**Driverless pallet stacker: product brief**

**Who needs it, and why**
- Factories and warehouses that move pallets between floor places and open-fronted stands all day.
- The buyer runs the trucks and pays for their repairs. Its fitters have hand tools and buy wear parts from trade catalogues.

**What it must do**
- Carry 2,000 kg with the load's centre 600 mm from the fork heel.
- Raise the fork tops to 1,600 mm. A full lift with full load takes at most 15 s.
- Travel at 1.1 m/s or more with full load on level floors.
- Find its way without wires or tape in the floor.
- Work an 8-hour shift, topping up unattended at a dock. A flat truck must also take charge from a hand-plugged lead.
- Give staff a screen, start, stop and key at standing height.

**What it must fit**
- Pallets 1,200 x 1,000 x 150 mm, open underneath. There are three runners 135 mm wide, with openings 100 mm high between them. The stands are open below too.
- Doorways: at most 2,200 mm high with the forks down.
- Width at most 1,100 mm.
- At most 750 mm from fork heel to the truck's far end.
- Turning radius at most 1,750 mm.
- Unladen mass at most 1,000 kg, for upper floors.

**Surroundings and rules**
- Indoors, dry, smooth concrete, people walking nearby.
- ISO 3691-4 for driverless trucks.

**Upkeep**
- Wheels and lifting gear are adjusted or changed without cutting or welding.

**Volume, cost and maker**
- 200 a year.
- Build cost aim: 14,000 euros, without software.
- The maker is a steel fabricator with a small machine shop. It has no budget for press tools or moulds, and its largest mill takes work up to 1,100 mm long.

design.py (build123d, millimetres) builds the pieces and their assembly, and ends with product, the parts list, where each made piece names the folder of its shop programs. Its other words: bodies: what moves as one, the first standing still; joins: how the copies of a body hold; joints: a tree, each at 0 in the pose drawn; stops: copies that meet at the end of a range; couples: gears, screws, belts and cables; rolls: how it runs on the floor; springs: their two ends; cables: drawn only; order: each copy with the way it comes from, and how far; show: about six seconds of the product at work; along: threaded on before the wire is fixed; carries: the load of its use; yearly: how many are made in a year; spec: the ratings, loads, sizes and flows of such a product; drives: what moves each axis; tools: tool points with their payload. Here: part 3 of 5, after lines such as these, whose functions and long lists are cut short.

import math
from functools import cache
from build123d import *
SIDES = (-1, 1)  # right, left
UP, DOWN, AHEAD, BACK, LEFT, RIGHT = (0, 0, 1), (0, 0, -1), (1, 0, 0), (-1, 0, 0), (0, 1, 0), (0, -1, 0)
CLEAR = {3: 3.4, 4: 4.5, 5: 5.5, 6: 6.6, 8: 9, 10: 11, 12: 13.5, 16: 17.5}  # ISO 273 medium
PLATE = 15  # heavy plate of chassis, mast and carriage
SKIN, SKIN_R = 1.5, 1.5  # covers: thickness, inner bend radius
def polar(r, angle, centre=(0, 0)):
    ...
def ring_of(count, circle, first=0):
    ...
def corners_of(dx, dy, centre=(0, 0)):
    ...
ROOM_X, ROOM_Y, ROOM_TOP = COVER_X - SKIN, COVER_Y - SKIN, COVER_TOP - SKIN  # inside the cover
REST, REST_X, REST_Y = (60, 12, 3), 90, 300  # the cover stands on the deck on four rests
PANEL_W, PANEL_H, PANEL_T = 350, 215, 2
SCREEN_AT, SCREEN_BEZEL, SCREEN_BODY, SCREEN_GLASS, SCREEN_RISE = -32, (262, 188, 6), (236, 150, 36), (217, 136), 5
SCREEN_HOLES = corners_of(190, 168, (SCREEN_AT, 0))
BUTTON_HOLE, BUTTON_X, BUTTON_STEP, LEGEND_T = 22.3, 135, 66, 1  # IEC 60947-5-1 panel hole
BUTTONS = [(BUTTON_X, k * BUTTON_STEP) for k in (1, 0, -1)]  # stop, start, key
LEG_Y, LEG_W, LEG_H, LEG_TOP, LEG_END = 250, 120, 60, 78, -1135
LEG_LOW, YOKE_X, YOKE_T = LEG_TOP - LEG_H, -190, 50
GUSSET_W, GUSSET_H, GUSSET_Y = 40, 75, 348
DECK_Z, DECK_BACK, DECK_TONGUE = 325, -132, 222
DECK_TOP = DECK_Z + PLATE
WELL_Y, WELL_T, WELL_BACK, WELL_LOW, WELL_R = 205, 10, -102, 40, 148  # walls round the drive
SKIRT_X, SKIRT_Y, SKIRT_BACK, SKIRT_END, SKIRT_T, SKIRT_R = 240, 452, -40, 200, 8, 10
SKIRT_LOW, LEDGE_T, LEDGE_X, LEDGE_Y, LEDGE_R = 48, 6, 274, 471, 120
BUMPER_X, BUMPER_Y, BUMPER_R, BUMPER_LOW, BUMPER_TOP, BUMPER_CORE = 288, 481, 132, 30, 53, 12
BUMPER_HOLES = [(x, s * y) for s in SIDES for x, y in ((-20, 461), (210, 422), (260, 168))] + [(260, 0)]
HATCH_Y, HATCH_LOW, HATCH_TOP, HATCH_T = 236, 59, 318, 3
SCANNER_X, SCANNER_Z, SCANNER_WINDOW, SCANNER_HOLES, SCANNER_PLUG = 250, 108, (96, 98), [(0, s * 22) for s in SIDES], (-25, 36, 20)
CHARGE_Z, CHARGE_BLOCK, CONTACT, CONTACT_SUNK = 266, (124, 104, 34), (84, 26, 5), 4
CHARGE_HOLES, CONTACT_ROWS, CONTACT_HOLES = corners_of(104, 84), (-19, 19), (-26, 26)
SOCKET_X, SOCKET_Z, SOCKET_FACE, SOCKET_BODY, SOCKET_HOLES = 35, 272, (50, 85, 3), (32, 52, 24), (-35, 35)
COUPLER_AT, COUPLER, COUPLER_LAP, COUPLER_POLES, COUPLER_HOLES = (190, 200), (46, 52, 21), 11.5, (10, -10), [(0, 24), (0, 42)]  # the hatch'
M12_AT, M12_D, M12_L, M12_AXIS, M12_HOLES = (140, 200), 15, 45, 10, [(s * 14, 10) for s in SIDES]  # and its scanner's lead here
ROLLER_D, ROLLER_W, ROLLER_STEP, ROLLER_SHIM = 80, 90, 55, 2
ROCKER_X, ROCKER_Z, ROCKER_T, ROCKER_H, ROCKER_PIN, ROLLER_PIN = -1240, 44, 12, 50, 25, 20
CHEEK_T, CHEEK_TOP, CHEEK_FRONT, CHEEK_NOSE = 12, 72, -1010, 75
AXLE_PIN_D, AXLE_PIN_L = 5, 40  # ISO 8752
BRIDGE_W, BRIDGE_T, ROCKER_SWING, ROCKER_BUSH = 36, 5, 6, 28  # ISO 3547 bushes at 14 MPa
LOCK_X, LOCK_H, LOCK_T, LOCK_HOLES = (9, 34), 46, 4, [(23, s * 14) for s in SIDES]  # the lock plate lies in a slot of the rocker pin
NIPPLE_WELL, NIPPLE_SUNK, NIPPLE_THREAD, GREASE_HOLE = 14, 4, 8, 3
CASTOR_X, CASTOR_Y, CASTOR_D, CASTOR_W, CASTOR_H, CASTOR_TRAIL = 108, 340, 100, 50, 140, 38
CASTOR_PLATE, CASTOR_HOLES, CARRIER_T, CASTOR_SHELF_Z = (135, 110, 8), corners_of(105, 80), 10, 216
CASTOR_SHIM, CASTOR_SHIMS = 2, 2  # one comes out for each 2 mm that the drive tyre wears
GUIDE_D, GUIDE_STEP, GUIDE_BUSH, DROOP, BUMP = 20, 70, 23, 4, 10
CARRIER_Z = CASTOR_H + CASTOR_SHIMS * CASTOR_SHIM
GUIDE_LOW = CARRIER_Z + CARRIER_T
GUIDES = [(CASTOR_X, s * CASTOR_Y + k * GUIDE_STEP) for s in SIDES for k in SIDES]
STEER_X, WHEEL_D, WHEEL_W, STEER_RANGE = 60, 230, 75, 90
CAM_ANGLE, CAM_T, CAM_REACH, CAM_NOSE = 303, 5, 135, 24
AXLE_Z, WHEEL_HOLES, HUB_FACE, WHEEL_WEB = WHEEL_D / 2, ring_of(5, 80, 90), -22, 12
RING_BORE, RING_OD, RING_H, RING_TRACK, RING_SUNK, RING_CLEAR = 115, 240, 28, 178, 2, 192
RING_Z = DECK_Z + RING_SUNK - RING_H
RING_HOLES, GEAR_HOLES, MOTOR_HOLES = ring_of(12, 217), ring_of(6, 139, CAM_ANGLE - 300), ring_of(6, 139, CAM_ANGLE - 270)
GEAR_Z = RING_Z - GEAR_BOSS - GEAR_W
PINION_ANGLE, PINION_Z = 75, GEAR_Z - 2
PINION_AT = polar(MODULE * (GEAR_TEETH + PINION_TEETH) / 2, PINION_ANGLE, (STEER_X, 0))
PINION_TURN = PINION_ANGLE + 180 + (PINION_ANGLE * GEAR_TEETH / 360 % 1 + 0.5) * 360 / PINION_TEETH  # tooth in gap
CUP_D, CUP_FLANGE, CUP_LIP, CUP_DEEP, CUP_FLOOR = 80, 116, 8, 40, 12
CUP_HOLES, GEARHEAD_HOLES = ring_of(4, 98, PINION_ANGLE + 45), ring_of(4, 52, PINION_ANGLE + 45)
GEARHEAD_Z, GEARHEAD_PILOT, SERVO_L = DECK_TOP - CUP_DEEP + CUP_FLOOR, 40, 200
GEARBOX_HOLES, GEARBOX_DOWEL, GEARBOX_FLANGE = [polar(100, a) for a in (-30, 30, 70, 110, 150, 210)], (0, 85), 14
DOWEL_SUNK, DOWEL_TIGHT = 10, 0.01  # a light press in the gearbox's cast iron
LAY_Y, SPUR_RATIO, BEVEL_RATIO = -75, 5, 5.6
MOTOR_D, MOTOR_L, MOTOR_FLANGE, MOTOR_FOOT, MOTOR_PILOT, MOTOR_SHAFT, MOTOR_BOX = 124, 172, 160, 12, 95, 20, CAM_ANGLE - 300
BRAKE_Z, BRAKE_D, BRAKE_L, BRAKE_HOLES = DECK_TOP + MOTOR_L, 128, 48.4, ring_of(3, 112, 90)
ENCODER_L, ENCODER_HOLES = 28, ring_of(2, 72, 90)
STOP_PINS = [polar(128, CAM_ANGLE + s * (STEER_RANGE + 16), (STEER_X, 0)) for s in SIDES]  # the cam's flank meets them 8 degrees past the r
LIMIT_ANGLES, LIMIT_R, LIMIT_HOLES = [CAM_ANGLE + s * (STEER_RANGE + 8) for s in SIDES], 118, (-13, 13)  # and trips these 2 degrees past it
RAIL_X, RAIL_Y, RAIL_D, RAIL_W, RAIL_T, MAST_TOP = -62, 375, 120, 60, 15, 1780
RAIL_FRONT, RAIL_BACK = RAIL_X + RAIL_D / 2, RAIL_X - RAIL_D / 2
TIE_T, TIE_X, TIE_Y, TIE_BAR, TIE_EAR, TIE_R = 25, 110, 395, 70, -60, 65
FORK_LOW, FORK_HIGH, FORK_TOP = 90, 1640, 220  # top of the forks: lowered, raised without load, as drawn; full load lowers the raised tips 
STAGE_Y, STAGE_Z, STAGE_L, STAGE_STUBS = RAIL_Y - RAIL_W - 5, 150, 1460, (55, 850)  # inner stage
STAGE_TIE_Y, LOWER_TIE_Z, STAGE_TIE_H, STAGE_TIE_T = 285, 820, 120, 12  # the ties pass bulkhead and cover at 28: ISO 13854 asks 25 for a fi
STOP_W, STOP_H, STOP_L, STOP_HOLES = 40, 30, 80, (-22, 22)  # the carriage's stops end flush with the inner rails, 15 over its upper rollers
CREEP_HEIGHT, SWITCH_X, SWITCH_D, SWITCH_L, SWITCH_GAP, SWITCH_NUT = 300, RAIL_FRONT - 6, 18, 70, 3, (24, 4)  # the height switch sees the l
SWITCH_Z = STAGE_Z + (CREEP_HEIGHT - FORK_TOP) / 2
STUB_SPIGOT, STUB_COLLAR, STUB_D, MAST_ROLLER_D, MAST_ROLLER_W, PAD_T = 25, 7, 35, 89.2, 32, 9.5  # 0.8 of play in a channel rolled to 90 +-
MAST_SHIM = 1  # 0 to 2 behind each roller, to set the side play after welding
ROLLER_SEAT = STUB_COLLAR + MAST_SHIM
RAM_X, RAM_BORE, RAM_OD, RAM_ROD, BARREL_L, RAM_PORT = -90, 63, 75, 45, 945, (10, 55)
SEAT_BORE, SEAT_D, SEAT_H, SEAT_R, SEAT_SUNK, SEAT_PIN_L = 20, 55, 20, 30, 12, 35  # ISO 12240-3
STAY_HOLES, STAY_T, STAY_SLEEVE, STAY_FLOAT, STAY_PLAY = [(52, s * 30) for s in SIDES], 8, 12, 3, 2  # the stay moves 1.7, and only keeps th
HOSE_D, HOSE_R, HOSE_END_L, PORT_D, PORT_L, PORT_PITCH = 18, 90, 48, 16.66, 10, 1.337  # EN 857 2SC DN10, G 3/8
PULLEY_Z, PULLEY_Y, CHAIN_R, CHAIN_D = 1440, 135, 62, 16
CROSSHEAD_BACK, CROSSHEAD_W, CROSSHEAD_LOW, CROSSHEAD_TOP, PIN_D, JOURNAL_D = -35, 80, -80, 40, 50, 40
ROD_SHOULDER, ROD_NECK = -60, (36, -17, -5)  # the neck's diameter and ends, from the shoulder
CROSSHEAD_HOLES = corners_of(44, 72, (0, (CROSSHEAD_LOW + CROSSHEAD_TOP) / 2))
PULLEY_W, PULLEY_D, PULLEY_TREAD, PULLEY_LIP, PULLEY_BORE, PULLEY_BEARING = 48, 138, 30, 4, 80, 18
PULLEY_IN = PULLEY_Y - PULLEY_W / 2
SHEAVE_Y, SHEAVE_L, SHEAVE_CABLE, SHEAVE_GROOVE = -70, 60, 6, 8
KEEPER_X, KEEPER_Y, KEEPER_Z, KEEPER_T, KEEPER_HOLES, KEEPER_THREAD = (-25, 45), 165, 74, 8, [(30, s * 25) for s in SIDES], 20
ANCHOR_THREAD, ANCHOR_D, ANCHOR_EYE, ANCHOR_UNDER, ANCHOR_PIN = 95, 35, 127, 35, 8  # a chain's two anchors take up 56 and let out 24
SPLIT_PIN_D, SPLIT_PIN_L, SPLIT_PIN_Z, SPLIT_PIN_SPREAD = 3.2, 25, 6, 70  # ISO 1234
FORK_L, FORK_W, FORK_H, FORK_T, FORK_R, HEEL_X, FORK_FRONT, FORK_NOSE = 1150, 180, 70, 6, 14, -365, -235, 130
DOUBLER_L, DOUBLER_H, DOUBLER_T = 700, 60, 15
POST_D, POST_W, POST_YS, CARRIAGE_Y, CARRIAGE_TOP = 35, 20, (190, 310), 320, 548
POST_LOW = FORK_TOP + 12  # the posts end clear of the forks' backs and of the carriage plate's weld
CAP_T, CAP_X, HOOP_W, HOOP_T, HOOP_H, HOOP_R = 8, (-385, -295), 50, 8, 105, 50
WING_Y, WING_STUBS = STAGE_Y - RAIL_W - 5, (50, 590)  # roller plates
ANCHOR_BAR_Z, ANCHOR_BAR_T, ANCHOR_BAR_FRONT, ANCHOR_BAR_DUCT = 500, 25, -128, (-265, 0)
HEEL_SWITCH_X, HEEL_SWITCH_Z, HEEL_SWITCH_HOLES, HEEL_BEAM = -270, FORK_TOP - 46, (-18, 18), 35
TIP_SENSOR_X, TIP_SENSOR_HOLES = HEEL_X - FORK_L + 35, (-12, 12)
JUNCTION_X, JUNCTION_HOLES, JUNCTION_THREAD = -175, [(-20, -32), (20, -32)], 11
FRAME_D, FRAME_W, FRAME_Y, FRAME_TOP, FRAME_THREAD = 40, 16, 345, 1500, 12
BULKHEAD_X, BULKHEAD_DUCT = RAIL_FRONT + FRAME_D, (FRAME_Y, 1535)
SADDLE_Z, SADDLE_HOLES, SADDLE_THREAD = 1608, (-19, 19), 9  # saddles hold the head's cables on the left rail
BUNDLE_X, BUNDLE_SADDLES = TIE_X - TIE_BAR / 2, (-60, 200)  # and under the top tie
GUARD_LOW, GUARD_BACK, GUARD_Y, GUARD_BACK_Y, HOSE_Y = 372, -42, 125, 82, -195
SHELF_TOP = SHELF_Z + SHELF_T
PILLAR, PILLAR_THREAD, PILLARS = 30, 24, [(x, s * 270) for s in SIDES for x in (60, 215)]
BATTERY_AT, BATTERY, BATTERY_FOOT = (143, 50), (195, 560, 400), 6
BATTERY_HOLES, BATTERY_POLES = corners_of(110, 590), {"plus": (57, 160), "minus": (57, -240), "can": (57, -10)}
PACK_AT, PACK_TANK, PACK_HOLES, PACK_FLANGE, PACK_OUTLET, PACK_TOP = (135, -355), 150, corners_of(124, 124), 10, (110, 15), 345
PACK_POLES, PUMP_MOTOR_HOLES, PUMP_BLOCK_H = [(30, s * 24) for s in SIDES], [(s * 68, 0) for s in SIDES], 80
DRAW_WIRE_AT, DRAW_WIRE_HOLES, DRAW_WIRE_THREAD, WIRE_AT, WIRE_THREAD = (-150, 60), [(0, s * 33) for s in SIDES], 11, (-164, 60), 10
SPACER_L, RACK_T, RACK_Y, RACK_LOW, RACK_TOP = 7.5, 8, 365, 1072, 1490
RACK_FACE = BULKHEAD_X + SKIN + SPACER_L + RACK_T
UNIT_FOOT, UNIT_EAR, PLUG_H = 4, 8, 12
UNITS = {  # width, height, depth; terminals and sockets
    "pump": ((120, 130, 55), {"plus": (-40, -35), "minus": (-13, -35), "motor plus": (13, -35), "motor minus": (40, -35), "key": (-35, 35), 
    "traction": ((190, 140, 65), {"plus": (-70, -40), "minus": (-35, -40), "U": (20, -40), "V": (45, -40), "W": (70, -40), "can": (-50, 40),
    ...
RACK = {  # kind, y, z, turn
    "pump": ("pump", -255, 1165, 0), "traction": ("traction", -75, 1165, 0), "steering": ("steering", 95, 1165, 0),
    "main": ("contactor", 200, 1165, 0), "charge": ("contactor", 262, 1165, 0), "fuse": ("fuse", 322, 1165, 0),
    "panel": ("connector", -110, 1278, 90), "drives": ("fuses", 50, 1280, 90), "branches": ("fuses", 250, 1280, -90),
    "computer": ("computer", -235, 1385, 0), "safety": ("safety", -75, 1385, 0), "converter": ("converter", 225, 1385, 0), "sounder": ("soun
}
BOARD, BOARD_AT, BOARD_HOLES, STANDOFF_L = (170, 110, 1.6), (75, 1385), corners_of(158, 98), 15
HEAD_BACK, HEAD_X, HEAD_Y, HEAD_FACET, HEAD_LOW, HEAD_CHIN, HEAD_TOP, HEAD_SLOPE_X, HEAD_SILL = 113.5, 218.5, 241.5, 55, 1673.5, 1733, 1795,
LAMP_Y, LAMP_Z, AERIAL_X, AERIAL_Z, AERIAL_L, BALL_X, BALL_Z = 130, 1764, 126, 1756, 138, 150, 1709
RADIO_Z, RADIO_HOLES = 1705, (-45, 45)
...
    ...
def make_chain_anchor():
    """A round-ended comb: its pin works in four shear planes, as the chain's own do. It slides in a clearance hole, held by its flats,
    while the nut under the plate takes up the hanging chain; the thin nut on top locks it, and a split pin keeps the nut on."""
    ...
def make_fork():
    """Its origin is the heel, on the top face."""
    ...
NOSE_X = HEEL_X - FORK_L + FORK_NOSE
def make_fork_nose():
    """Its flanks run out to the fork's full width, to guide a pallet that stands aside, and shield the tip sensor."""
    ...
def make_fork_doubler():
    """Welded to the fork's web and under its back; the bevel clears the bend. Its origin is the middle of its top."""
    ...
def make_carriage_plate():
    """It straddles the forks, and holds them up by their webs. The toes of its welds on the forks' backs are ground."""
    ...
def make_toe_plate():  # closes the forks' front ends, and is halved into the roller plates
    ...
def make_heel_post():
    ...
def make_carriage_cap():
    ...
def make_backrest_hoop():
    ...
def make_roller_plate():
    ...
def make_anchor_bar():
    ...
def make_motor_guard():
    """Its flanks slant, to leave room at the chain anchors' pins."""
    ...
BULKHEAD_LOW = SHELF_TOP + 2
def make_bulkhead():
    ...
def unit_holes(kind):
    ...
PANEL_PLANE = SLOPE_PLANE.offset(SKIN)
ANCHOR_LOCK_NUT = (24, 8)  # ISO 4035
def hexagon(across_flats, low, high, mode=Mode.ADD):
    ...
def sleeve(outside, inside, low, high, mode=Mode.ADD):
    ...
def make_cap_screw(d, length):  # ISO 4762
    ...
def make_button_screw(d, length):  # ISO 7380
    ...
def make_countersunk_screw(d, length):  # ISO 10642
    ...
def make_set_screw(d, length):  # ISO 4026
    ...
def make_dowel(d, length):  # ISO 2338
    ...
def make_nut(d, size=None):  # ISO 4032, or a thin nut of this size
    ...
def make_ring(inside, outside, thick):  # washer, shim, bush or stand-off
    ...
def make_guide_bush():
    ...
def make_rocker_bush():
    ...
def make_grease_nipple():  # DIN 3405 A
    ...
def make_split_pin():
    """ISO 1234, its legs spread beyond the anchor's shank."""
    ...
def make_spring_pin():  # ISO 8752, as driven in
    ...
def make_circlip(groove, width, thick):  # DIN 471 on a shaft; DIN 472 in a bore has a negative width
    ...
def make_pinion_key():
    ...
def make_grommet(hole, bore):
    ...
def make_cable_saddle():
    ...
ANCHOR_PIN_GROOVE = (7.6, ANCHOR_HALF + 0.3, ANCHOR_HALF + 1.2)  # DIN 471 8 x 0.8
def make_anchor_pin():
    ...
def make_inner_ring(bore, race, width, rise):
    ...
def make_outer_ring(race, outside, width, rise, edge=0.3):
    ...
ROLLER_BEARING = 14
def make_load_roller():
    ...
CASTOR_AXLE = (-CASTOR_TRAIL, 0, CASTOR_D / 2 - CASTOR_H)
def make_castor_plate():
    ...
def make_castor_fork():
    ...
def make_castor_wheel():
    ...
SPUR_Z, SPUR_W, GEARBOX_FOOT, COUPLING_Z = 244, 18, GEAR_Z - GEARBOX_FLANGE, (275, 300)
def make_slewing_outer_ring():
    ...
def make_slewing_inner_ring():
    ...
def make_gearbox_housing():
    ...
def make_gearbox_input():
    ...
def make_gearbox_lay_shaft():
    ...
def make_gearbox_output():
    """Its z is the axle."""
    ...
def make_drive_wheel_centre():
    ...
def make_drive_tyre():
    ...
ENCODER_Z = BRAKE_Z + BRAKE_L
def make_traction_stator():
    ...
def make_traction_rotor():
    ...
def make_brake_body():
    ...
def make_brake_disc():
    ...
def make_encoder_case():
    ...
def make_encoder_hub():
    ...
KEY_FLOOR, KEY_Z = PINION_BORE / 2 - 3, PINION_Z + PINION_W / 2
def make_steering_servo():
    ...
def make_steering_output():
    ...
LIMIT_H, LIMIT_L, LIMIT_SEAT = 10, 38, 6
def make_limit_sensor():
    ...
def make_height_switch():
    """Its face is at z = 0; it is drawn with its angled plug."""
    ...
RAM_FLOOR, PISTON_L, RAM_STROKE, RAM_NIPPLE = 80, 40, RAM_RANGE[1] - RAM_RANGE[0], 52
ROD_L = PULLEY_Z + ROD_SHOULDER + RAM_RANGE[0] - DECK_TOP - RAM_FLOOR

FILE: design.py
RAM_SHOULDER = (RAM_PORT[0], -RAM_NIPPLE, RAM_PORT[1])


def make_cylinder_barrel():
    """Its origin is on the deck, under the ball seat."""
    gland, stay = RAM_FLOOR + PISTON_L + RAM_STROKE, SHELF_TOP + STAY_PLAY - DECK_TOP
    with BuildPart() as barrel:
        spin([(78, BARREL_L), (84, BARREL_L - 3), (84, gland), (RAM_OD, gland), (RAM_OD, SEAT_H - SEAT_SUNK)])
        disc(SEAT_D - 0.01, 0, SEAT_H, mode=Mode.SUBTRACT)
        disc(SEAT_BORE + 10, 0, SEAT_H + 4, mode=Mode.SUBTRACT)  # clear of the pin
        slab(both_sides([(10, 30), (38, 44, 6), (66, 44, 8)]), STAY_T, Plane.XY.offset(stay))
        rods(24, [(RAM_PORT[0], 0, RAM_PORT[1])], RIGHT, RAM_NIPPLE)  # with the burst valve
        rods(PORT_D, [RAM_SHOULDER], RIGHT, PORT_L)
        disc(RAM_BORE, RAM_FLOOR, gland, mode=Mode.SUBTRACT)
        disc(RAM_ROD + 0.1, gland, BARREL_L, mode=Mode.SUBTRACT)
        disc(30, RAM_PORT[1] - 8, RAM_FLOOR, mode=Mode.SUBTRACT)
        bores(9, [(RAM_PORT[0], 0, RAM_PORT[1])], RIGHT, RAM_NIPPLE + PORT_L)
        bores(STAY_SLEEVE + 2 * STAY_FLOAT, level(STAY_HOLES, stay), UP, STAY_T)
    return barrel.part


def make_cylinder_rod():
    """Its origin is the shoulder under the ball seat."""
    with BuildPart() as rod:
        spin([(SEAT_BORE - 2, SEAT_SUNK), (SEAT_BORE + 0.01, SEAT_SUNK - 1), (SEAT_BORE + 0.01, 0), (RAM_ROD, 0), (RAM_ROD, PISTON_L - ROD_L),
              (RAM_BORE - 0.1, PISTON_L - ROD_L), (RAM_BORE - 0.1, -ROD_L)])
        grooves([ROD_NECK], RAM_ROD + 2)
    return rod.part


SEAT_CENTRE, SEAT_BALL, SEAT_CUP = -12.5, (50, 14.3), (33.5, 7.4)  # the ball's diameter and height; the cup's bore and lower face


def make_seat_ball():
    with BuildPart() as ball:
        spin([SEAT_BALL, (SEAT_BALL[0], 0)], bore_inside(SEAT_BORE, 0, SEAT_BALL[1]))
        with Locations((0, 0, SEAT_CENTRE)):
            Sphere(SEAT_R, mode=Mode.INTERSECT)
    return ball.part


def make_seat_cup():
    with BuildPart() as cup:
        spin(pin_outside(SEAT_D, SEAT_CUP[1], SEAT_H), [(SEAT_CUP[0], SEAT_H), SEAT_CUP])
        with Locations((0, 0, SEAT_CENTRE)):
            Sphere(SEAT_R, mode=Mode.SUBTRACT)
    return cup.part


PACK_VALVE, PACK_GAUGE, PACK_SPOUT = (-15, 76, 70), (28, 85, 45), (*PACK_OUTLET, 32)


def make_pump_block():
    with BuildPart() as pump:
        slab(rounded(148, 148, 10), PACK_FLANGE)
        slab(rounded(100, 100, 4), PUMP_BLOCK_H)
        slab(rounded(152, 30, 6), 16, Plane.XY.offset(PUMP_BLOCK_H - 16))
        disc(PACK_TANK - 10, -12, 0)  # neck of the tank
        disc(60, -90, 0)  # gear pump
        disc(20, -235, 0)  # suction pipe
        bores(6, level(PUMP_MOTOR_HOLES, PUMP_BLOCK_H), DOWN, 16)
        rods(36, [(PACK_VALVE[0], 50, 45)], LEFT, 42)  # lowering valve
        rods(16, [PACK_VALVE], DOWN, 20)
        rods(22, [PACK_GAUGE], RIGHT, 35)  # pressure transmitter
        rods(20, [(50, PACK_OUTLET[1], 45)], AHEAD, PACK_OUTLET[0] - 50)
        rods(22, [PACK_SPOUT], UP, 26)
        rods(PORT_D, [PACK_SPOUT], DOWN, PORT_L)
        rods(22, [(0, -50, 45)], RIGHT, 18)  # relief valve
        disc(20, PACK_FLANGE, PACK_FLANGE + 22, (62, -24))  # filler cap and breather
        bores(CLEAR[8], level(PACK_HOLES, 0), UP, PACK_FLANGE)
    return pump.part


def make_hose_end():
    """Swivel nut and ferrule; the hose leaves along z."""
    with BuildPart() as end:
        hexagon(22, 0, 16)
        spin([(20, HOSE_END_L), (21.5, HOSE_END_L - 1), (21.5, 20), (15, 20), (15, 16)])
        spin([(9, HOSE_END_L), (9, PORT_L + 1), (PORT_D, PORT_L + 1), (PORT_D, 0)], mode=Mode.SUBTRACT)
    return end.part


def make_oil_tank():
    with BuildPart() as tank:
        revolve(outline([(0, 0), (PACK_TANK / 2 - 2, 0), (PACK_TANK / 2 - 2, -255, 20), (0, -255)], Plane.XZ), axis=Axis.Z)
        revolve(outline([(0, 0), (PACK_TANK / 2 - 5, 0), (PACK_TANK / 2 - 5, -252, 17), (0, -252)], Plane.XZ), axis=Axis.Z, mode=Mode.SUBTRACT)
    return tank.part


def make_pump_motor():
    with BuildPart() as motor:
        spin([(104, PACK_TOP - 20), (118, PACK_TOP - 28), (118, PACK_TOP - 75), (114, PACK_TOP - 75), (114, 92), (98, PUMP_BLOCK_H)])
        slab(rounded(152, 30, 6), 8, Plane.XY.offset(PUMP_BLOCK_H))
        bores(CLEAR[6], level(PUMP_MOTOR_HOLES, PUMP_BLOCK_H), UP, 8)
        rods(14, level(PACK_POLES, PACK_TOP), DOWN, 20)
    return motor.part


# Electrical units, bought

def make_battery():
    x, y, z = BATTERY
    with BuildPart() as battery:
        slab(rounded(x, y, 6), z)
        slab(rounded(140, y + 60, 8), BATTERY_FOOT)
        rods(22, level(BATTERY_POLES.values(), z), UP, PLUG_H)
        for s in SIDES:  # handles
            slab(rounded(110, 34, 12, (0, z - 60)), 20, SIDE_VIEW.offset(s * y / 2 - 10), Mode.SUBTRACT)
        bores(CLEAR[10], level(BATTERY_HOLES, 0), UP, BATTERY_FOOT)
    return battery.part


@cache
def make_unit(kind):
    (w, h, deep), plugs = UNITS[kind]
    with BuildPart() as unit:
        slab(rounded(w, h + 4 * UNIT_EAR, 4), UNIT_FOOT)
        slab(rounded(w, h, 6), deep)
        rods(14, level(plugs.values(), deep), UP, PLUG_H)
        if w > 100:  # cooling fins
            for x in range(12 - w // 2, w // 2 - 12, 10):
                block((x, x + 5), (-20, 20), (deep - 10, deep), Mode.SUBTRACT)
        bores(CLEAR[5], level(unit_holes(kind), 0), UP, UNIT_FOOT)
    return unit.part


DRAW_WIRE_OUT, DRAW_WIRE_PLUG, WIRE_END_L = (WIRE_AT[0] - DRAW_WIRE_AT[0], 0, 48), (-14, 34, 28), 12


def make_height_encoder():
    with BuildPart() as encoder:
        slab(rounded(44, 82, 5), UNIT_FOOT)
        slab([(-22, 0), (22, 0), (22, 44, 16), (-22, 44, 3)], 48, SIDE_VIEW.offset(-24))
        rods(8, [DRAW_WIRE_OUT], DOWN, 8)
        rods(12, [DRAW_WIRE_PLUG], RIGHT, 12)
        bores(CLEAR[5], level(DRAW_WIRE_HOLES, 0), UP, UNIT_FOOT)
    return encoder.part


def make_wire_end():
    with BuildPart() as end:
        hexagon(7, -WIRE_END_L, 0)
        disc(4, 0, WIRE_THREAD - 3)
    return end.part


JUNCTION_TOP, JUNCTION_SIDE = (RAM_X - CHAIN_R - JUNCTION_X, 0, 44), (-42, 0, 20)


def make_junction_box():
    with BuildPart() as box:
        slab(rounded(66, 44, 4), 34)
        block((-28, 28), (-40, 0), (0, UNIT_FOOT))
        rods(16, [JUNCTION_TOP], DOWN, 10)
        rods(18, [JUNCTION_SIDE], AHEAD, 10)
        bores(CLEAR[5], level(JUNCTION_HOLES, 0), UP, UNIT_FOOT)
    return box.part


HEEL_SWITCH_T, HEEL_LENS = 15, (-84, 16)


def make_heel_sensor():
    """Its head looks up at the edge of the pallet's deck, and switches when that is within 60 of the heel posts."""
    middle, face = HEEL_SWITCH_T / 2, [polar(s * 9, 90 - HEEL_BEAM, HEEL_LENS) for s in SIDES]
    with BuildPart() as sensor:
        slab(rounded(64, 26, 3), HEEL_SWITCH_T)
        rods(12, [(-66, 0, middle)], AHEAD, 104)
        slab([(-64, -13, 3), (-64, face[1][1], 3), face[1], face[0], (face[0][0], -13, 3)], HEEL_SWITCH_T)
        rods(11, [(*HEEL_LENS, middle)], (*polar(1, 180 - HEEL_BEAM), 0), 3)
        bores(CLEAR[5], [(x, 0, 0) for x in HEEL_SWITCH_HOLES], UP, HEEL_SWITCH_T)
    return sensor.part


def make_tip_sensor():
    with BuildPart() as sensor:
        slab(rounded(32, 40, 3), 18, Plane.XY.offset(-18))
        rods(12, [(-19, 0, -9)], AHEAD, 40)
        bores(4, [(0, y, 0) for y in TIP_SENSOR_HOLES], DOWN, 9)
    return sensor.part


def make_scanner_base():
    with BuildPart() as base:
        slab([(-30, -30, 4), (30, -30, 22), (30, 30, 22), (-30, 30, 4)], 42)
        rods(8, [SCANNER_PLUG], RIGHT, 8)  # sleeve of the fixed lead
        bores(4, level(SCANNER_HOLES, 0), UP, 8)
    return base.part


def make_scanner_hood():
    with BuildPart() as hood:
        spin([(54, 86), (58, 84), (58, 80), (48, 42)])
    return hood.part

def make_service_socket():
    with BuildPart() as socket:
        slab(rounded(*SOCKET_FACE[:2], 4), SOCKET_FACE[2])
        slab(rounded(*SOCKET_BODY[:2], 4), SOCKET_BODY[2], Plane.XY.offset(-SOCKET_BODY[2]))
        slab(rounded(SOCKET_BODY[0] - 6, SOCKET_BODY[1] - 6, 9), 16, Plane.XY.offset(SOCKET_FACE[2] - 16), Mode.SUBTRACT)
        rods(12, [(0, s * 11, -13) for s in SIDES], UP, 12)
        rods(4, [(8, 0, -13)], UP, 9)  # plunger of the pilot switch
        bores(CLEAR[4], [(0, y, 0) for y in SOCKET_HOLES], UP, SOCKET_FACE[2])
    return socket.part


def make_coupler_half():
    """Both halves are alike, and lap over each other. The leads leave along y."""
    w, long, thick = COUPLER
    with BuildPart() as half:
        slab(rounded(w, long + COUPLER_LAP, 2, (0, (long - COUPLER_LAP) / 2)), thick)
        block((-w, w), (-COUPLER_LAP, COUPLER_LAP), (thick / 2, thick), Mode.SUBTRACT)
        bores(12, [(x, long, thick / 2) for x in COUPLER_POLES], RIGHT, 20)
        bores(CLEAR[5], level(COUPLER_HOLES, 0), UP, thick)
    return half.part


def make_scanner_socket():
    with BuildPart() as socket:
        slab(rounded(38, 16, 3, (0, M12_HOLES[0][1])), UNIT_FOOT)
        rods(M12_D, [(0, 0, M12_AXIS)], LEFT, M12_L)
        bores(12, [(0, 0, M12_AXIS)], LEFT, 8)
        bores(CLEAR[4], level(M12_HOLES, 0), UP, UNIT_FOOT)
    return socket.part


def make_scanner_plug():
    with BuildPart() as plug:
        spin([(12, 8), (12, 0), (M12_D, 0), (M12_D, -10), (M12_D - 2, -11), (M12_D - 2, 12 - M12_L), (8, -M12_L)])
    return plug.part


def make_bumper_carrier():
    with BuildPart() as carrier:
        slab(round_the_skirt(LEDGE_X, LEDGE_Y, LEDGE_R), BUMPER_CORE, Plane.XY.offset(SKIRT_LOW - BUMPER_CORE))
        bores(6, level(BUMPER_HOLES, SKIRT_LOW), DOWN, BUMPER_CORE)
    return carrier.part


def make_bumper():
    with BuildPart() as bumper:
        slab(round_the_skirt(BUMPER_X, BUMPER_Y, BUMPER_R), BUMPER_TOP - BUMPER_LOW, Plane.XY.offset(BUMPER_LOW))
        for play, low, high in ((0, SKIRT_LOW - BUMPER_CORE, BUMPER_CORE), (0.5, SKIRT_LOW, LEDGE_T)):
            slab(both_sides([(SKIRT_BACK, LEDGE_Y + play), (LEDGE_X + play, LEDGE_Y + play, LEDGE_R)]), high, Plane.XY.offset(low), Mode.SUBTRACT)
        chamfer([edge for edge in bumper.edges().group_by(Axis.Z)[0] if edge.center().X > SKIRT_X + 1 or abs(edge.center().Y) > BUMPER_Y - 0.1], 3)
    return bumper.part


SCREEN_PLUG = (70, -45, -SCREEN_BODY[2])


def make_screen_case():
    with BuildPart() as case:
        slab(rounded(*SCREEN_BEZEL[:2], 6), SCREEN_BEZEL[2])
        chamfer(case.edges().group_by(Axis.Z)[-1], 1.5)
        slab(rounded(*SCREEN_BODY[:2], 3), SCREEN_BODY[2], Plane.XY.offset(-SCREEN_BODY[2]))
        slab(rounded(SCREEN_GLASS[0] + 2.4, SCREEN_GLASS[1] + 2.4, 2, (0, SCREEN_RISE)), 3, Plane.XY.offset(SCREEN_BEZEL[2] - 3), Mode.SUBTRACT)
        bores(4, level(shifted(SCREEN_HOLES, (-SCREEN_AT, 0)), 0), UP, 5)
    return case.part


def make_screen_glass():
    with BuildPart() as glass:
        slab(rounded(*SCREEN_GLASS, 1, (0, SCREEN_RISE)), 2, Plane.XY.offset(SCREEN_BEZEL[2] - 3))
    return glass.part


BUTTON_DEEP, BUTTON_FLAT = 47, ((9.5, 12), (-8, 8), (-16, -12))  # the flat keys the contact block


@cache
def make_button_body():
    with BuildPart() as body:
        spin([(26, 11), (29.5, 9), (29.5, 0), (22, 0), (22, -16)])
        disc(19.2, 2, 11, mode=Mode.SUBTRACT)
        block(*BUTTON_FLAT, Mode.SUBTRACT)
    return body.part


@cache
def make_panel_nut():
    with BuildPart() as nut:
        sleeve(28.6, 22, 0, 5)
        bores(2.4, level(ring_of(12, 29.2), 0), UP, 5)
    return nut.part


@cache
def make_contact_block():
    with BuildPart() as contacts:
        slab(rounded(30, 34, 2), 10, Plane.XY.offset(-22))
        block((-10, 10), (-19, 19), (-BUTTON_DEEP, -22))
        disc(22, -16, -12, mode=Mode.SUBTRACT)
        block(*BUTTON_FLAT)
        bores(6.5, level(corners_of(10, 28), -BUTTON_DEEP), UP, 2)
    return contacts.part


def make_stop_mushroom():
    with BuildPart() as head:
        revolve(outline([(0, 7), (9.5, 7), (9.5, 20), (20, 20, 1.5), (20, 39, 9), (0, 39)], Plane.XZ), axis=Axis.Z)
    return head.part


def make_start_cap():
    with BuildPart() as cap:
        spin(pin_outside(19, 6, 11.5, 0.8))
    return cap.part


def make_switch_key():
    with BuildPart() as key:
        spin(pin_outside(19, 2, 11.5, 0.6))
        slab([(-4, 11), (4, 11), (4, 22), (12, 22, 5), (12, 42, 7), (-12, 42, 7), (-12, 22, 5), (-4, 22)], 2, FRONT_VIEW.offset(-1))
        bores(5, [(-1, 0, 37)], AHEAD, 2)
    return key.part


LIDAR_PLUG = (-LIDAR_W / 2 - 14, -20, LIDAR_BASE / 2)


def make_lidar_base():
    with BuildPart() as base:
        slab(rounded(LIDAR_W, LIDAR_W, 14), LIDAR_BASE)
        rods(14, [LIDAR_PLUG], AHEAD, 16)
        bores(5, level(LIDAR_HOLES, 0), UP, 15)
    return base.part


def make_lidar_body():
    with BuildPart() as body:
        slab(rounded(LIDAR_W - 2, LIDAR_W - 2, 14), LIDAR_BODY - LIDAR_BASE, Plane.XY.offset(LIDAR_BASE))
        fillet(body.edges().group_by(Axis.Z)[-1], 9)
    return body.part


def make_lidar_head():
    with BuildPart() as head:
        spin([(LIDAR_HEAD_D, LIDAR_H), (LIDAR_HEAD_D + 4, LIDAR_H - 2), (LIDAR_HEAD_D + 4, LIDAR_H - 6), (LIDAR_HEAD_D, LIDAR_H - 7), (LIDAR_HEAD_D, LIDAR_BODY)])
    return head.part


LAMP_DEEP, AERIAL_STUD, RADIO = 30, 9, (28, 110, 44)


def make_head_lamp():
    with BuildPart() as lamp:
        revolve(outline([(0, 9), (11, 9, 4), (11, 5), (15, 4), (15, 0), (11, 0), (11, -12), (9, -12), (9, -LAMP_DEEP), (0, -LAMP_DEEP)], Plane.XZ), axis=Axis.Z)
    return lamp.part


def make_aerial():
    with BuildPart() as aerial:
        with Locations((0, 16, 0)):
            Cone(7, 5, AERIAL_L, align=(Align.CENTER, Align.CENTER, Align.MIN))
        fillet(aerial.edges().group_by(Axis.Z)[-1], 3)
        rods(15, [(0, 0, 0)], LEFT, 24)
        rods(6, [(0, 0, 0)], RIGHT, AERIAL_STUD)
    return aerial.part


def make_ball_knob():  # DIN 319 C25
    with BuildPart() as knob:
        with Locations((0, 0, 10)):
            Sphere(12.5)
        disc(25, -5, 0, mode=Mode.SUBTRACT)
        disc(6, 0, 12, mode=Mode.SUBTRACT)
    return knob.part


def make_radio():
    with BuildPart() as radio:
        slab(rounded(*RADIO[1:], 4), RADIO[0], FRONT_VIEW)
        bores(4, [(0, y, 0) for y in RADIO_HOLES], AHEAD, 9)
    return radio.part


SPOT_BOSS, SPOT_FRONT, SPOT_BACK = SPOT_D / 2 + 2, 22, -58


def make_spot_housing():
    r = SPOT_D / 2
    with BuildPart() as housing:
        revolve(outline([(0, SPOT_FRONT - 4), (r - 6, SPOT_FRONT - 4), (r - 6, SPOT_FRONT), (r, SPOT_FRONT, 2), (r, -16, 40), (10, SPOT_BACK, 4), (0, SPOT_BACK)], Plane.XZ), axis=Axis.Z)
        rods(14, [(0, -SPOT_BOSS, 0)], LEFT, 2 * SPOT_BOSS)
        for s in SIDES:
            bores(6, [(0, s * SPOT_BOSS, 0)], (0, -s, 0), 11)
    return housing.part


def make_spot_lens():
    with BuildPart() as lens:
        revolve(outline([(0, SPOT_FRONT + 6), (12, SPOT_FRONT + 6, 40), (SPOT_D / 2 - 6, SPOT_FRONT), (SPOT_D / 2 - 6, SPOT_FRONT - 4), (0, SPOT_FRONT - 4)], Plane.XZ), axis=Axis.Z)
    return lens.part


# The load

def make_pallet():
    x, y, z = PALLET
    gap = (y - 3 * PALLET_RUNNER) / 2
    with BuildPart() as pallet:
        slab(rounded(x, y, 20), z)
        for s in SIDES:
            block((-x, x), (s * PALLET_RUNNER / 2, s * (PALLET_RUNNER / 2 + gap)), (0, z - PALLET_DECK), Mode.SUBTRACT)
            slab(rounded(280, 84, 10, (s * 285, 82)), y, SIDE_VIEW.offset(-y / 2), Mode.SUBTRACT)
        with Locations((0, 0, z)):  # grid of the deck
            with GridLocations(72, 120, 16, 8):
                Box(44, 92, 36, mode=Mode.SUBTRACT)
    return pallet.part


def make_carton():
    with BuildPart() as carton:
        slab(rounded(*CARTON[:2], 5), CARTON[2])
        block((-1.5, 1.5), (-CARTON[1], CARTON[1]), (CARTON[2] - 3, CARTON[2]), Mode.SUBTRACT)  # the flaps meet
    return carton.part


CRATE_RIB, CRATE_WALL = 14, 3


@cache
def make_crate():
    x, y, z = CRATE
    with BuildPart() as crate:
        slab(rounded(x - 2 * CRATE_RIB, y - 2 * CRATE_RIB, 10), z)
        slab(rounded(x, y, 18), 14, Plane.XY.offset(z - 14))
        for high in (0, 34, 135, z - 52):
            slab(rounded(x - 10, y - 10, 15), 4, Plane.XY.offset(high))
        with Locations((0, 0, z / 2)):
            with Locations(*[(0, k * y / 8.2) for k in (-3.6, -3, -2, -1, 0, 1, 2, 3, 3.6)]):
                Box(x - 8, 5, z)
            with Locations(*[(k * 56, 0) for k in (-3, -2, 2, 3)]):
                Box(5, y - 8, z)
            with GridLocations(90, 0, 2, 1):
                Box(5, y - 14, z)
        slab(rounded(x - 2 * (CRATE_RIB + CRATE_WALL), y - 2 * (CRATE_RIB + CRATE_WALL), 8), z, Plane.XY.offset(6), Mode.SUBTRACT)
    return crate.part


def make_crate_lid():
    x, y, _ = CRATE
    with BuildPart() as lid:
        slab(rounded(x + 6, y + 6, 20), 8)
        with Locations((0, 0, 8)):
            with GridLocations(x / 2 - 14, y / 2 - 14, 2, 2):
                Box(x / 2 - 34, y / 2 - 34, 8, mode=Mode.SUBTRACT)
    return lid.part


# Where the groups stand

def at(x=0, y=0, z=0, turn=0):
    return Location((x, y, z), (0, 0, turn))


def seats(spots, way=UP):
    return [seat(spot, way) for spot in spots]


INWARD = {-1: 0, 1: 180}  # a right-hand piece, turned for the left
STEER, AXLE, PINION = at(STEER_X), seat((STEER_X, 0, AXLE_Z), LEFT), at(*PINION_AT)
ROCKERS = [at(ROCKER_X, s * LEG_Y, ROCKER_Z) for s in SIDES]
PIVOTS = [Location(Plane((ROCKER_X, s * LEG_Y, ROCKER_Z), AHEAD, (0, s, 0))) for s in SIDES]  # z points outward
ROLLERS = [Location(Plane((ROCKER_X + k * ROLLER_STEP, s * LEG_Y, ROLLER_D / 2), UP, LEFT)) for s in SIDES for k in SIDES]
CASTORS = [at(CASTOR_X, s * CASTOR_Y, CASTOR_H) for s in SIDES]
STUBS = [seat((RAIL_X, s * y, low + z), (0, s, 0)) for y, low, rows in ((STAGE_Y, STAGE_Z, STAGE_STUBS), (WING_Y, FORK_TOP, WING_STUBS)) for s in SIDES for z in rows]
CROSSHEAD, PULLEYS = at(RAM_X, 0, PULLEY_Z), [seat((RAM_X, s * PULLEY_IN, PULLEY_Z), (0, s, 0)) for s in SIDES]
ANCHORS = [at(x, y, z) for spots, z in ((FIXED_ANCHORS, DECK_Z), (MOVING_ANCHORS, ANCHOR_BAR_Z)) for x, y in spots]  # under their plates
ANCHOR_AXES = [place * seat((0, 0, ANCHOR_EYE - ANCHOR_UNDER), (0, -s, 0)) for place, s in zip(ANCHORS, 2 * SIDES)]  # the pins draw outward
BALL_SEATS = [at(RAM_X, 0, DECK_TOP), CROSSHEAD * at(z=ROD_SHOULDER)]
STAGE_RAILS = [at(RAIL_X, s * STAGE_Y, STAGE_Z, INWARD[s]) for s in SIDES]
WELL_WALL, SWITCH = Location(SIDE_VIEW.offset(-WELL_Y)), Location(SIDE_VIEW.offset(RAIL_W + SWITCH_GAP - STAGE_Y)) * at(SWITCH_X, SWITCH_Z)
COUPLERS = [WELL_WALL * at(*COUPLER_AT), WELL_WALL * at(*COUPLER_AT, COUPLER[2]) * Rot(180, 0, 0)]  # fixed, on the hatch's leads
M12 = WELL_WALL * at(*M12_AT)
LIMITS = [at(*polar(LIMIT_R, angle, (STEER_X, 0)), DECK_TOP, angle) for angle in LIMIT_ANGLES]
HEEL_Y = LEG_Y + FORK_W / 2 + HEEL_SWITCH_T
HEEL_SENSORS = [Location(Plane((HEEL_SWITCH_X, y, HEEL_SWITCH_Z), AHEAD, RIGHT)) for y in (HEEL_SWITCH_T - HEEL_Y, HEEL_Y)]
TIP_SENSORS = [at(TIP_SENSOR_X, s * LEG_Y, FORK_TOP - FORK_T) for s in SIDES]
JUNCTION, DRAW_WIRE, PACK, CELLS = at(JUNCTION_X, SHEAVE_Y, ANCHOR_BAR_Z + ANCHOR_BAR_T), at(*DRAW_WIRE_AT, LEG_TOP), at(*PACK_AT, SHELF_TOP), at(*BATTERY_AT, SHELF_TOP)
RACK_PLANE, HATCH, PANEL = Location(FRONT_VIEW.offset(RACK_FACE)), Location(FRONT_VIEW.offset(SKIRT_X)), Location(PANEL_PLANE)
ON_RACK = {name: RACK_PLANE * at(y, z, 0, turn) for name, (_, y, z, turn) in RACK.items()}
HOSE_ENDS = [at(RAM_X, 0, DECK_TOP) * seat(RAM_SHOULDER, RIGHT), PACK * seat(PACK_SPOUT, DOWN)]
RESTS = [at(REST_X, s * ROOM_Y, DECK_TOP, INWARD[-s]) for s in SIDES] + [at(ROOM_X, s * REST_Y, DECK_TOP, -90) for s in SIDES]
ON_BOARD = RACK_PLANE * at(*BOARD_AT, STANDOFF_L - RACK_T)
CHARGER, SCANNER, SOCKET = HATCH * at(0, CHARGE_Z, HATCH_T), at(SCANNER_X, 0, SCANNER_Z), Location(SIDE_VIEW.offset(SKIRT_Y)) * at(SOCKET_X, SOCKET_Z)
SCREEN, ON_BUTTONS = PANEL * at(SCREEN_AT, 0, PANEL_T), [PANEL * at(x, y, PANEL_T + LEGEND_T) for x, y in BUTTONS]
LIDAR, SPOT = at(LIDAR_X, 0, LIDAR_Z), Location((SPOT_X, SPOT_Y, SPOT_Z), (0, 90 + SPOT_TILT, 0))
LAMPS, AERIALS = seats([(HEAD_X + SKIN, s * LAMP_Y, LAMP_Z) for s in SIDES], AHEAD), [at(AERIAL_X, s * (HEAD_Y + SKIN), AERIAL_Z, INWARD[-s]) for s in SIDES]
CONTACT_TOP, CRATE_LOW = CHARGE_BLOCK[2] - CONTACT_SUNK + CONTACT[2], PALLET_TOP + CARTON[2]
CONTACTS = [CHARGER * at(0, y, CONTACT_TOP - CONTACT[2]) for y in CONTACT_ROWS]
SADDLES = [at(RAIL_FRONT, FRAME_Y, SADDLE_Z)] + [Location(Plane((BUNDLE_X, y, MAST_TOP - TIE_T), DOWN, LEFT)) for y in BUNDLE_SADDLES]
TURNED_OVER = Rot(180, 0, 0)

if __name__ == "__main__":
    assembly = Compound(children=[
        at(z=LEG_TOP - YOKE_T) * make_yoke(),  # Yoke-1
        *[at(0, s * LEG_Y, LEG_LOW) * make_leg() for s in SIDES],  # Leg
        *[at(0, s * (RAIL_Y - FOOT_W / 2), LEG_TOP - YOKE_T) * make_mast_foot() for s in SIDES],  # Mast foot
        *[place * at(y=y) * make_leg_cheek() for place in ROCKERS for y in (-LEG_W / 2, CHEEK_SPAN)],  # Leg cheek
        *[at(ROCKER_X, s * LEG_Y, CHEEK_TOP - BRIDGE_T) * make_leg_bridge() for s in SIDES],  # Leg bridge
        *[at(RAIL_BACK, s * GUSSET_Y, LEG_TOP) * make_gusset() for s in SIDES],  # Gusset
        *[at(RAIL_X, s * RAIL_Y, LEG_TOP, INWARD[s]) * make_outer_rail() for s in SIDES],  # Outer rail
        at(z=MAST_TOP - TIE_T) * make_top_tie(),  # Top tie-1
        *[at(y=y) * make_well_side() for y in (-WELL_Y, WELL_Y + WELL_T)],  # Well side
        at(WELL_BACK, 0, LEG_TOP) * make_well_back(),  # Well back-1
        at(z=DECK_Z) * make_deck(),  # Deck-1
        at(z=SKIRT_LOW) * make_right_skirt(),  # Right skirt-1
        at(z=SKIRT_LOW) * make_left_skirt(),  # Left skirt-1
        at(z=SKIRT_LOW) * make_bumper_ledge(),  # Bumper ledge-1
        *[at(CASTOR_X, s * CASTOR_Y, CASTOR_SHELF_Z, INWARD[-s]) * make_castor_shelf() for s in SIDES],  # Castor shelf
        *[at(RAIL_FRONT, s * FRAME_Y, DECK_TOP) * make_frame_bar() for s in SIDES],  # Frame bar
        *[at(x, y, DECK_TOP) * make_pillar() for x, y in PILLARS],  # Pillar

        *[place * at(0, y, ROLLER_D / 2 - ROCKER_Z) * make_rocker_plate() for place in ROCKERS for y in (ROCKER_T - ROCKER_SPAN, ROCKER_SPAN)],  # Rocker plate
        *[place * seat((0, y, 0), LEFT) * make_rocker_bush() for place in ROCKERS for y in (-ROCKER_SPAN, ROCKER_SPAN - ROCKER_T)],  # Rocker bush
        *[place * make_rocker_pin() for place in PIVOTS],  # Rocker pin
        *[place * seat((0, 0, end - s * NIPPLE_SUNK), (0, 0, s)) * make_grease_nipple() for place in PIVOTS for s, end in ROCKER_PIN_ENDS.items()],  # Grease nipple
        *[place * at(z=CHEEK_SPAN) * make_lock_plate() for place in PIVOTS],  # Lock plate
        *[place * at(x, y, CHEEK_SPAN + LOCK_T) * make_button_screw(6, 12) for place in PIVOTS for x, y in LOCK_HOLES],  # Lock screw
        *[place * make_roller_pin() for place in ROLLERS],  # Roller pin
        *[place * seat((AXLE_PIN_L / 2, 0, z), AHEAD) * make_spring_pin() for place in ROLLERS for z in AXLE_PIN_ZS],  # Spring pin
        *[place * at(z=ROLLER_BEARING - ROLLER_W / 2) * make_ring(ROLLER_PIN + 0.2, 26, ROLLER_W - 2 * ROLLER_BEARING) for place in ROLLERS],  # Roller spacer
        *[place * make_load_roller() for place in ROLLERS],  # Load roller
        *[place * at(z=z) * make_inner_ring(ROLLER_PIN, 28.6, ROLLER_BEARING, 0.01) for place in ROLLERS for z in (-ROLLER_W / 2, ROLLER_W / 2 - ROLLER_BEARING)],  # Roller bearing inner
        *[place * at(z=z) * make_outer_ring(28.6, 47, ROLLER_BEARING, 0.01) for place in ROLLERS for z in (-ROLLER_W / 2, ROLLER_W / 2 - ROLLER_BEARING)],  # Roller bearing outer
        *[place * at(z=z) * make_ring(ROLLER_PIN + 0.1, 28, ROLLER_SHIM) for place in ROLLERS for z in (-ROLLER_W / 2 - ROLLER_SHIM, ROLLER_W / 2)],  # Roller shim

        *[place * at(z=CARRIER_Z - CASTOR_H) * make_castor_carrier() for place in CASTORS],  # Castor carrier
        *[place * at(z=k * CASTOR_SHIM) * make_castor_shim() for place in CASTORS for k in range(CASTOR_SHIMS)],  # Castor shim
        *[place * make_castor_plate() for place in CASTORS],  # Castor plate
        *[place * make_castor_fork() for place in CASTORS],  # Castor fork
        *[place * seat(CASTOR_AXLE, LEFT) * make_castor_wheel() for place in CASTORS],  # Castor wheel
        *[place * hole * make_cap_screw(10, 25) for place in CASTORS for hole in seats(level(CASTOR_HOLES, -CASTOR_PLATE[2]), DOWN)],  # Castor screw
        *[at(x, y, GUIDE_LOW) * make_castor_guide() for x, y in GUIDES],  # Castor guide
        *[at(x, y, GUIDE_LOW) * make_castor_spring() for x, y in GUIDES],  # Castor spring
        *[at(x, y, z) * make_guide_bush() for z in (CASTOR_SHELF_Z, DECK_Z) for x, y in GUIDES],  # Guide bush
        *[place * make_cap_screw(10, 25) for place in seats(level(GUIDES, CARRIER_Z), DOWN)],  # Guide foot screw
        *[at(x, y, DECK_TOP + DROOP) * make_ring(10.5, 30, 2.5) for x, y in GUIDES],  # Droop washer
        *[at(x, y, DECK_TOP + DROOP + 2.5) * make_cap_screw(10, 20) for x, y in GUIDES],  # Droop screw

        STEER * at(z=RING_Z) * make_slewing_outer_ring(),  # Slewing outer ring-1
        STEER * at(z=RING_Z) * make_slewing_inner_ring(),  # Slewing inner ring-1
        *[STEER * place * make_cap_screw(8, 30) for place in seats(level(RING_HOLES, RING_Z + 8.6), DOWN)],  # Ring screw
        STEER * at(z=GEAR_Z) * make_steering_gear(),  # Steering gear-1
        *[STEER * place * make_cap_screw(8, 35) for place in seats(level(GEAR_HOLES, GEAR_Z + GEAR_SINK), DOWN)],  # Gear screw
        STEER * at(*GEARBOX_DOWEL, GEAR_Z - DOWEL_SUNK) * make_dowel(8, 20),  # Gearbox dowel-1
        STEER * make_gearbox_housing(),  # Gearbox housing-1
        STEER * make_gearbox_input(),  # Gearbox input-1
        STEER * at(y=LAY_Y) * make_gearbox_lay_shaft(),  # Gearbox lay shaft-1
        AXLE * make_gearbox_output(),  # Gearbox output-1
        *[STEER * place * make_cap_screw(10, 35) for place in seats(level(GEARBOX_HOLES, GEARBOX_FOOT), DOWN)],  # Gearbox screw
        AXLE * make_drive_wheel_centre(),  # Drive wheel centre-1
        AXLE * make_drive_tyre(),  # Drive tyre-1
        *[AXLE * at(x, y, HUB_FACE + WHEEL_WEB) * make_cap_screw(10, 30) for x, y in WHEEL_HOLES],  # Wheel screw
        STEER * at(z=RING_Z + RING_H) * make_motor_adapter(),  # Motor adapter-1
        STEER * make_traction_stator(),  # Traction stator-1
        STEER * make_traction_rotor(),  # Traction rotor-1
        *[STEER * at(x, y, DECK_TOP + MOTOR_FOOT) * make_cap_screw(8, 40) for x, y in MOTOR_HOLES[:4]],  # Motor screw
        STEER * at(0, 0, DECK_TOP + MOTOR_FOOT, CAM_ANGLE) * make_steering_cam(),  # Steering cam-1
        *[STEER * at(x, y, DECK_TOP + MOTOR_FOOT + CAM_T) * make_cap_screw(8, 45) for x, y in MOTOR_HOLES[4:]],  # Cam screw
        STEER * at(z=BRAKE_Z) * make_brake_body(),  # Brake body-1
        STEER * at(z=BRAKE_Z) * make_brake_disc(),  # Brake disc-1
        *[STEER * at(x, y, ENCODER_Z) * make_cap_screw(6, 60) for x, y in BRAKE_HOLES],  # Brake screw
        STEER * at(z=ENCODER_Z) * make_encoder_case(),  # Encoder case-1
        STEER * at(z=ENCODER_Z) * make_encoder_hub(),  # Encoder hub-1
        *[STEER * at(x, y, ENCODER_Z + 2) * make_cap_screw(4, 10) for x, y in ENCODER_HOLES],  # Encoder screw
        PINION * at(z=DECK_TOP) * make_gearhead_cup(),  # Gearhead cup-1
        *[PINION * at(x, y, DECK_TOP + CUP_LIP) * make_cap_screw(8, 20) for x, y in CUP_HOLES],  # Cup screw
        PINION * at(z=GEARHEAD_Z) * make_steering_servo(),  # Steering servo-1
        PINION * at(0, 0, GEARHEAD_Z, PINION_TURN) * make_steering_output(),  # Steering output-1
        *[PINION * place * make_cap_screw(5, 16) for place in seats(level(GEARHEAD_HOLES, DECK_TOP - CUP_DEEP + CUP_SINK), DOWN)],  # Gearhead screw
        PINION * at(0, 0, PINION_Z, PINION_TURN) * make_steering_pinion(),  # Steering pinion-1
        PINION * at(0, 0, KEY_Z, PINION_TURN) * at(KEY_FLOOR) * make_pinion_key(),  # Pinion key-1
        PINION * at(z=PINION_Z - 1.5) * make_ring(5.3, 25, 1.5),  # Pinion washer-1
        PINION * at(z=PINION_Z - 1.5) * TURNED_OVER * make_cap_screw(5, 12),  # Pinion screw-1
        *[at(x, y, DECK_Z) * make_dowel(12, 35) for x, y in STOP_PINS],  # Stop pin
        *[place * make_limit_sensor() for place in LIMITS],  # Limit sensor
        *[at(x, y, DECK_TOP + LIMIT_SEAT) * make_cap_screw(4, 16) for x, y in LIMIT_SPOTS],  # Limit screw
        SWITCH * make_height_switch(),  # Height switch-1
        *[WELL_WALL * at(SWITCH_X, SWITCH_Z, z) * make_nut(SWITCH_D, SWITCH_NUT) for z in (0, -WELL_T - SWITCH_NUT[1])],  # Switch nut

        *[place * make_inner_rail() for place in STAGE_RAILS],  # Inner rail
        *[place * at(0, RAIL_T, STAGE_L - STOP_H / 2) * make_carriage_stop() for place in STAGE_RAILS],  # Carriage stop
        *[place * hole * make_cap_screw(12, 55) for place in STAGE_RAILS for hole in seats(sideways(STOP_SPOTS, RAIL_T + STOP_W), LEFT)],  # Stop screw

        at(RAIL_FRONT, 0, LOWER_TIE_Z) * make_lower_tie(),  # Lower tie-1
        at(RAIL_FRONT, 0, PULLEY_Z) * make_upper_tie(),  # Upper tie-1
        *[place * make_stub_axle() for place in STUBS],  # Stub axle
        *[place * at(z=STUB_COLLAR) * make_ring(STUB_D + 0.1, 45, MAST_SHIM) for place in STUBS],  # Mast shim
        *[place * at(z=ROLLER_SEAT) * make_inner_ring(STUB_D, 56, MAST_ROLLER_W, 5) for place in STUBS],  # Mast roller inner
        *[place * at(z=ROLLER_SEAT) * make_outer_ring(56, MAST_ROLLER_D, MAST_ROLLER_W, 5, 2) for place in STUBS],  # Mast roller outer
        *[place * at(z=ROLLER_SEAT + MAST_ROLLER_W) * make_thrust_pad() for place in STUBS],  # Thrust pad
        *[place * at(z=ROLLER_SEAT + MAST_ROLLER_W + PAD_T - PAD_SUNK) * make_countersunk_screw(8, 25) for place in STUBS],  # Pad screw
        at(RAM_X, 0, DECK_TOP) * make_cylinder_barrel(),  # Cylinder barrel-1
        BALL_SEATS[1] * make_cylinder_rod(),  # Cylinder rod-1
        at(RAM_X, 0, DECK_Z) * make_dowel(SEAT_BORE, SEAT_PIN_L),  # Seat pin-1
        *[place * make_seat_ball() for place in BALL_SEATS],  # Seat ball
        *[place * make_seat_cup() for place in BALL_SEATS],  # Seat cup
        *[at(RAM_X + x, y, SHELF_TOP) * make_ring(8.4, STAY_SLEEVE, STAY_T + 2 * STAY_PLAY) for x, y in STAY_HOLES],  # Stay sleeve
        *[at(RAM_X + x, y, SHELF_TOP + STAY_T + 2 * STAY_PLAY) * make_ring(8.4, 24, 2) for x, y in STAY_HOLES],  # Stay washer
        *[at(RAM_X + x, y, SHELF_TOP + STAY_T + 2 * STAY_PLAY + 2) * make_cap_screw(8, 25) for x, y in STAY_HOLES],  # Stay screw
        *[place * make_hose_end() for place in HOSE_ENDS],  # Hose end
        CROSSHEAD * make_crosshead(),  # Crosshead-1
        *[at(z=PULLEY_Z) * place * make_countersunk_screw(12, 35) for place in seats(upright(CROSSHEAD_HOLES, RAIL_FRONT + STAGE_TIE_T), AHEAD)],  # Crosshead screw
        *[CROSSHEAD * at(x, y, CROSSHEAD_TOP) * make_ring(8.4, 16, KEEPER_Z - CROSSHEAD_TOP) for x, y in KEEPER_HOLES],  # Keeper sleeve
        CROSSHEAD * at(z=KEEPER_Z) * make_chain_keeper(),  # Chain keeper-1
        *[CROSSHEAD * at(x, y, KEEPER_Z + KEEPER_T) * make_cap_screw(8, 55) for x, y in KEEPER_HOLES],  # Keeper screw
        CROSSHEAD * seat((CROSSHEAD_BACK, 0, ROD_SCREW_Z), BACK) * make_cap_screw(8, 16),  # Rod screw-1
        CROSSHEAD * seat((0, 0, 0), LEFT) * make_pulley_pin(),  # Pulley pin-1
        CROSSHEAD * at(z=PIN_D / 2 + 15.98) * make_set_screw(10, 16),  # Pin set screw-1
        *[place * make_chain_pulley() for place in PULLEYS],  # Chain pulley
        *[place * at(z=PULLEY_LIP + k * PULLEY_BEARING) * make_inner_ring(JOURNAL_D, 55, PULLEY_BEARING, 4) for place in PULLEYS for k in range(2)],  # Pulley bearing inner
        *[place * at(z=PULLEY_LIP + k * PULLEY_BEARING) * make_outer_ring(55, PULLEY_BORE, PULLEY_BEARING, 4) for place in PULLEYS for k in range(2)],  # Pulley bearing outer
        *[place * at(z=PULLEY_CLIP[1]) * make_circlip(PULLEY_CLIP[0], -7, 2.5) for place in PULLEYS],  # Pulley circlip
        *[place * at(z=PULLEY_CLIP[1]) * make_circlip(PIN_GROOVES[0][0], 4.4, 1.75) for place in PULLEYS],  # Pin circlip
        CROSSHEAD * seat((0, SHEAVE_Y + SHEAVE_MID, 0), RIGHT) * make_cable_sheave(),  # Cable sheave-1
        CROSSHEAD * seat((0, -SHEAVE_CLIP, 0), RIGHT) * make_circlip(PIN_GROOVES[2][0], 5, 2),  # Sheave circlip-1
        *[place * at(z=-ANCHOR_UNDER) * make_chain_anchor() for place in ANCHORS],  # Chain anchor
        *[place * make_anchor_pin() for place in ANCHOR_AXES],  # Anchor pin
        *[place * at(z=ANCHOR_PIN_GROOVE[1] + 0.05) * make_circlip(ANCHOR_PIN_GROOVE[0], 1.5, 0.8) for place in ANCHOR_AXES],  # Anchor circlip
        *[place * TURNED_OVER * make_nut(16) for place in ANCHORS],  # Anchor nut
        *[place * at(z=z) * make_nut(16, ANCHOR_LOCK_NUT) for place, z in zip(ANCHORS, 2 * [PLATE] + 2 * [ANCHOR_BAR_T])],  # Anchor lock nut
        *[place * seat((8, 0, SPLIT_PIN_Z - ANCHOR_UNDER), AHEAD) * make_split_pin() for place in ANCHORS],  # Split pin

        *[at(HEEL_X, s * LEG_Y, FORK_TOP) * make_fork() for s in SIDES],  # Fork
        *[at(NOSE_X, s * LEG_Y, FORK_TOP) * make_fork_nose() for s in SIDES],  # Fork nose
        *[at(FORK_FRONT - DOUBLER_L / 2, s * LEG_Y, FORK_TOP - FORK_T, turn) * at(y=FORK_W / 2 - FORK_T - DOUBLER_T / 2) * make_fork_doubler() for s in SIDES for turn in (180, 0)],  # Fork doubler
        at(HEEL_X + POST_D, 0, FORK_TOP) * make_carriage_plate(),  # Carriage plate-1
        at(FORK_FRONT, 0, FORK_TOP) * make_toe_plate(),  # Toe plate-1
        *[at(HEEL_X, s * y, POST_LOW) * make_heel_post() for s in SIDES for y in POST_YS],  # Heel post
        at(sum(CAP_X) / 2, 0, CARRIAGE_TOP) * make_carriage_cap(),  # Carriage cap-1
        at(HEEL_X, 0, CARRIAGE_TOP + CAP_T) * make_backrest_hoop(),  # Backrest hoop-1
        *[at(RAIL_X, y, FORK_TOP) * make_roller_plate() for y in (PLATE - WING_Y, WING_Y)],  # Roller plate
        at(z=ANCHOR_BAR_Z) * make_anchor_bar(),  # Anchor bar-1
        JUNCTION * make_junction_box(),  # Junction box-1
        *[JUNCTION * at(x, y, UNIT_FOOT) * make_cap_screw(5, 12) for x, y in JUNCTION_HOLES],  # Junction screw
        *[place * make_heel_sensor() for place in HEEL_SENSORS],  # Heel sensor
        *[seat((HEEL_SWITCH_X + x, s * HEEL_Y, HEEL_SWITCH_Z), (0, s, 0)) * make_button_screw(5, 20) for s in SIDES for x in HEEL_SWITCH_HOLES],  # Heel sensor screw
        *[place * make_tip_sensor() for place in TIP_SENSORS],  # Tip sensor
        *[place * at(0, y, FORK_T) * make_countersunk_screw(4, 12) for place in TIP_SENSORS for y in TIP_SENSOR_HOLES],  # Tip sensor screw

        at(z=GUARD_LOW) * make_motor_guard(),  # Motor guard-1
        seat((BULKHEAD_X, HOSE_Y, DECK_TOP + RAM_PORT[1]), AHEAD) * make_grommet(35, 28),  # Hose grommet-1
        at(z=BULKHEAD_LOW) * make_bulkhead(),  # Bulkhead-1
        seat((BULKHEAD_X, *BULKHEAD_DUCT), AHEAD) * make_grommet(35, 28),  # Mast grommet-1
        *[place * make_cable_saddle() for place in SADDLES],  # Cable saddle
        *[place * seat((SKIN, y, 0), AHEAD) * make_button_screw(4, 8) for place in SADDLES for y in SADDLE_HOLES],  # Saddle screw
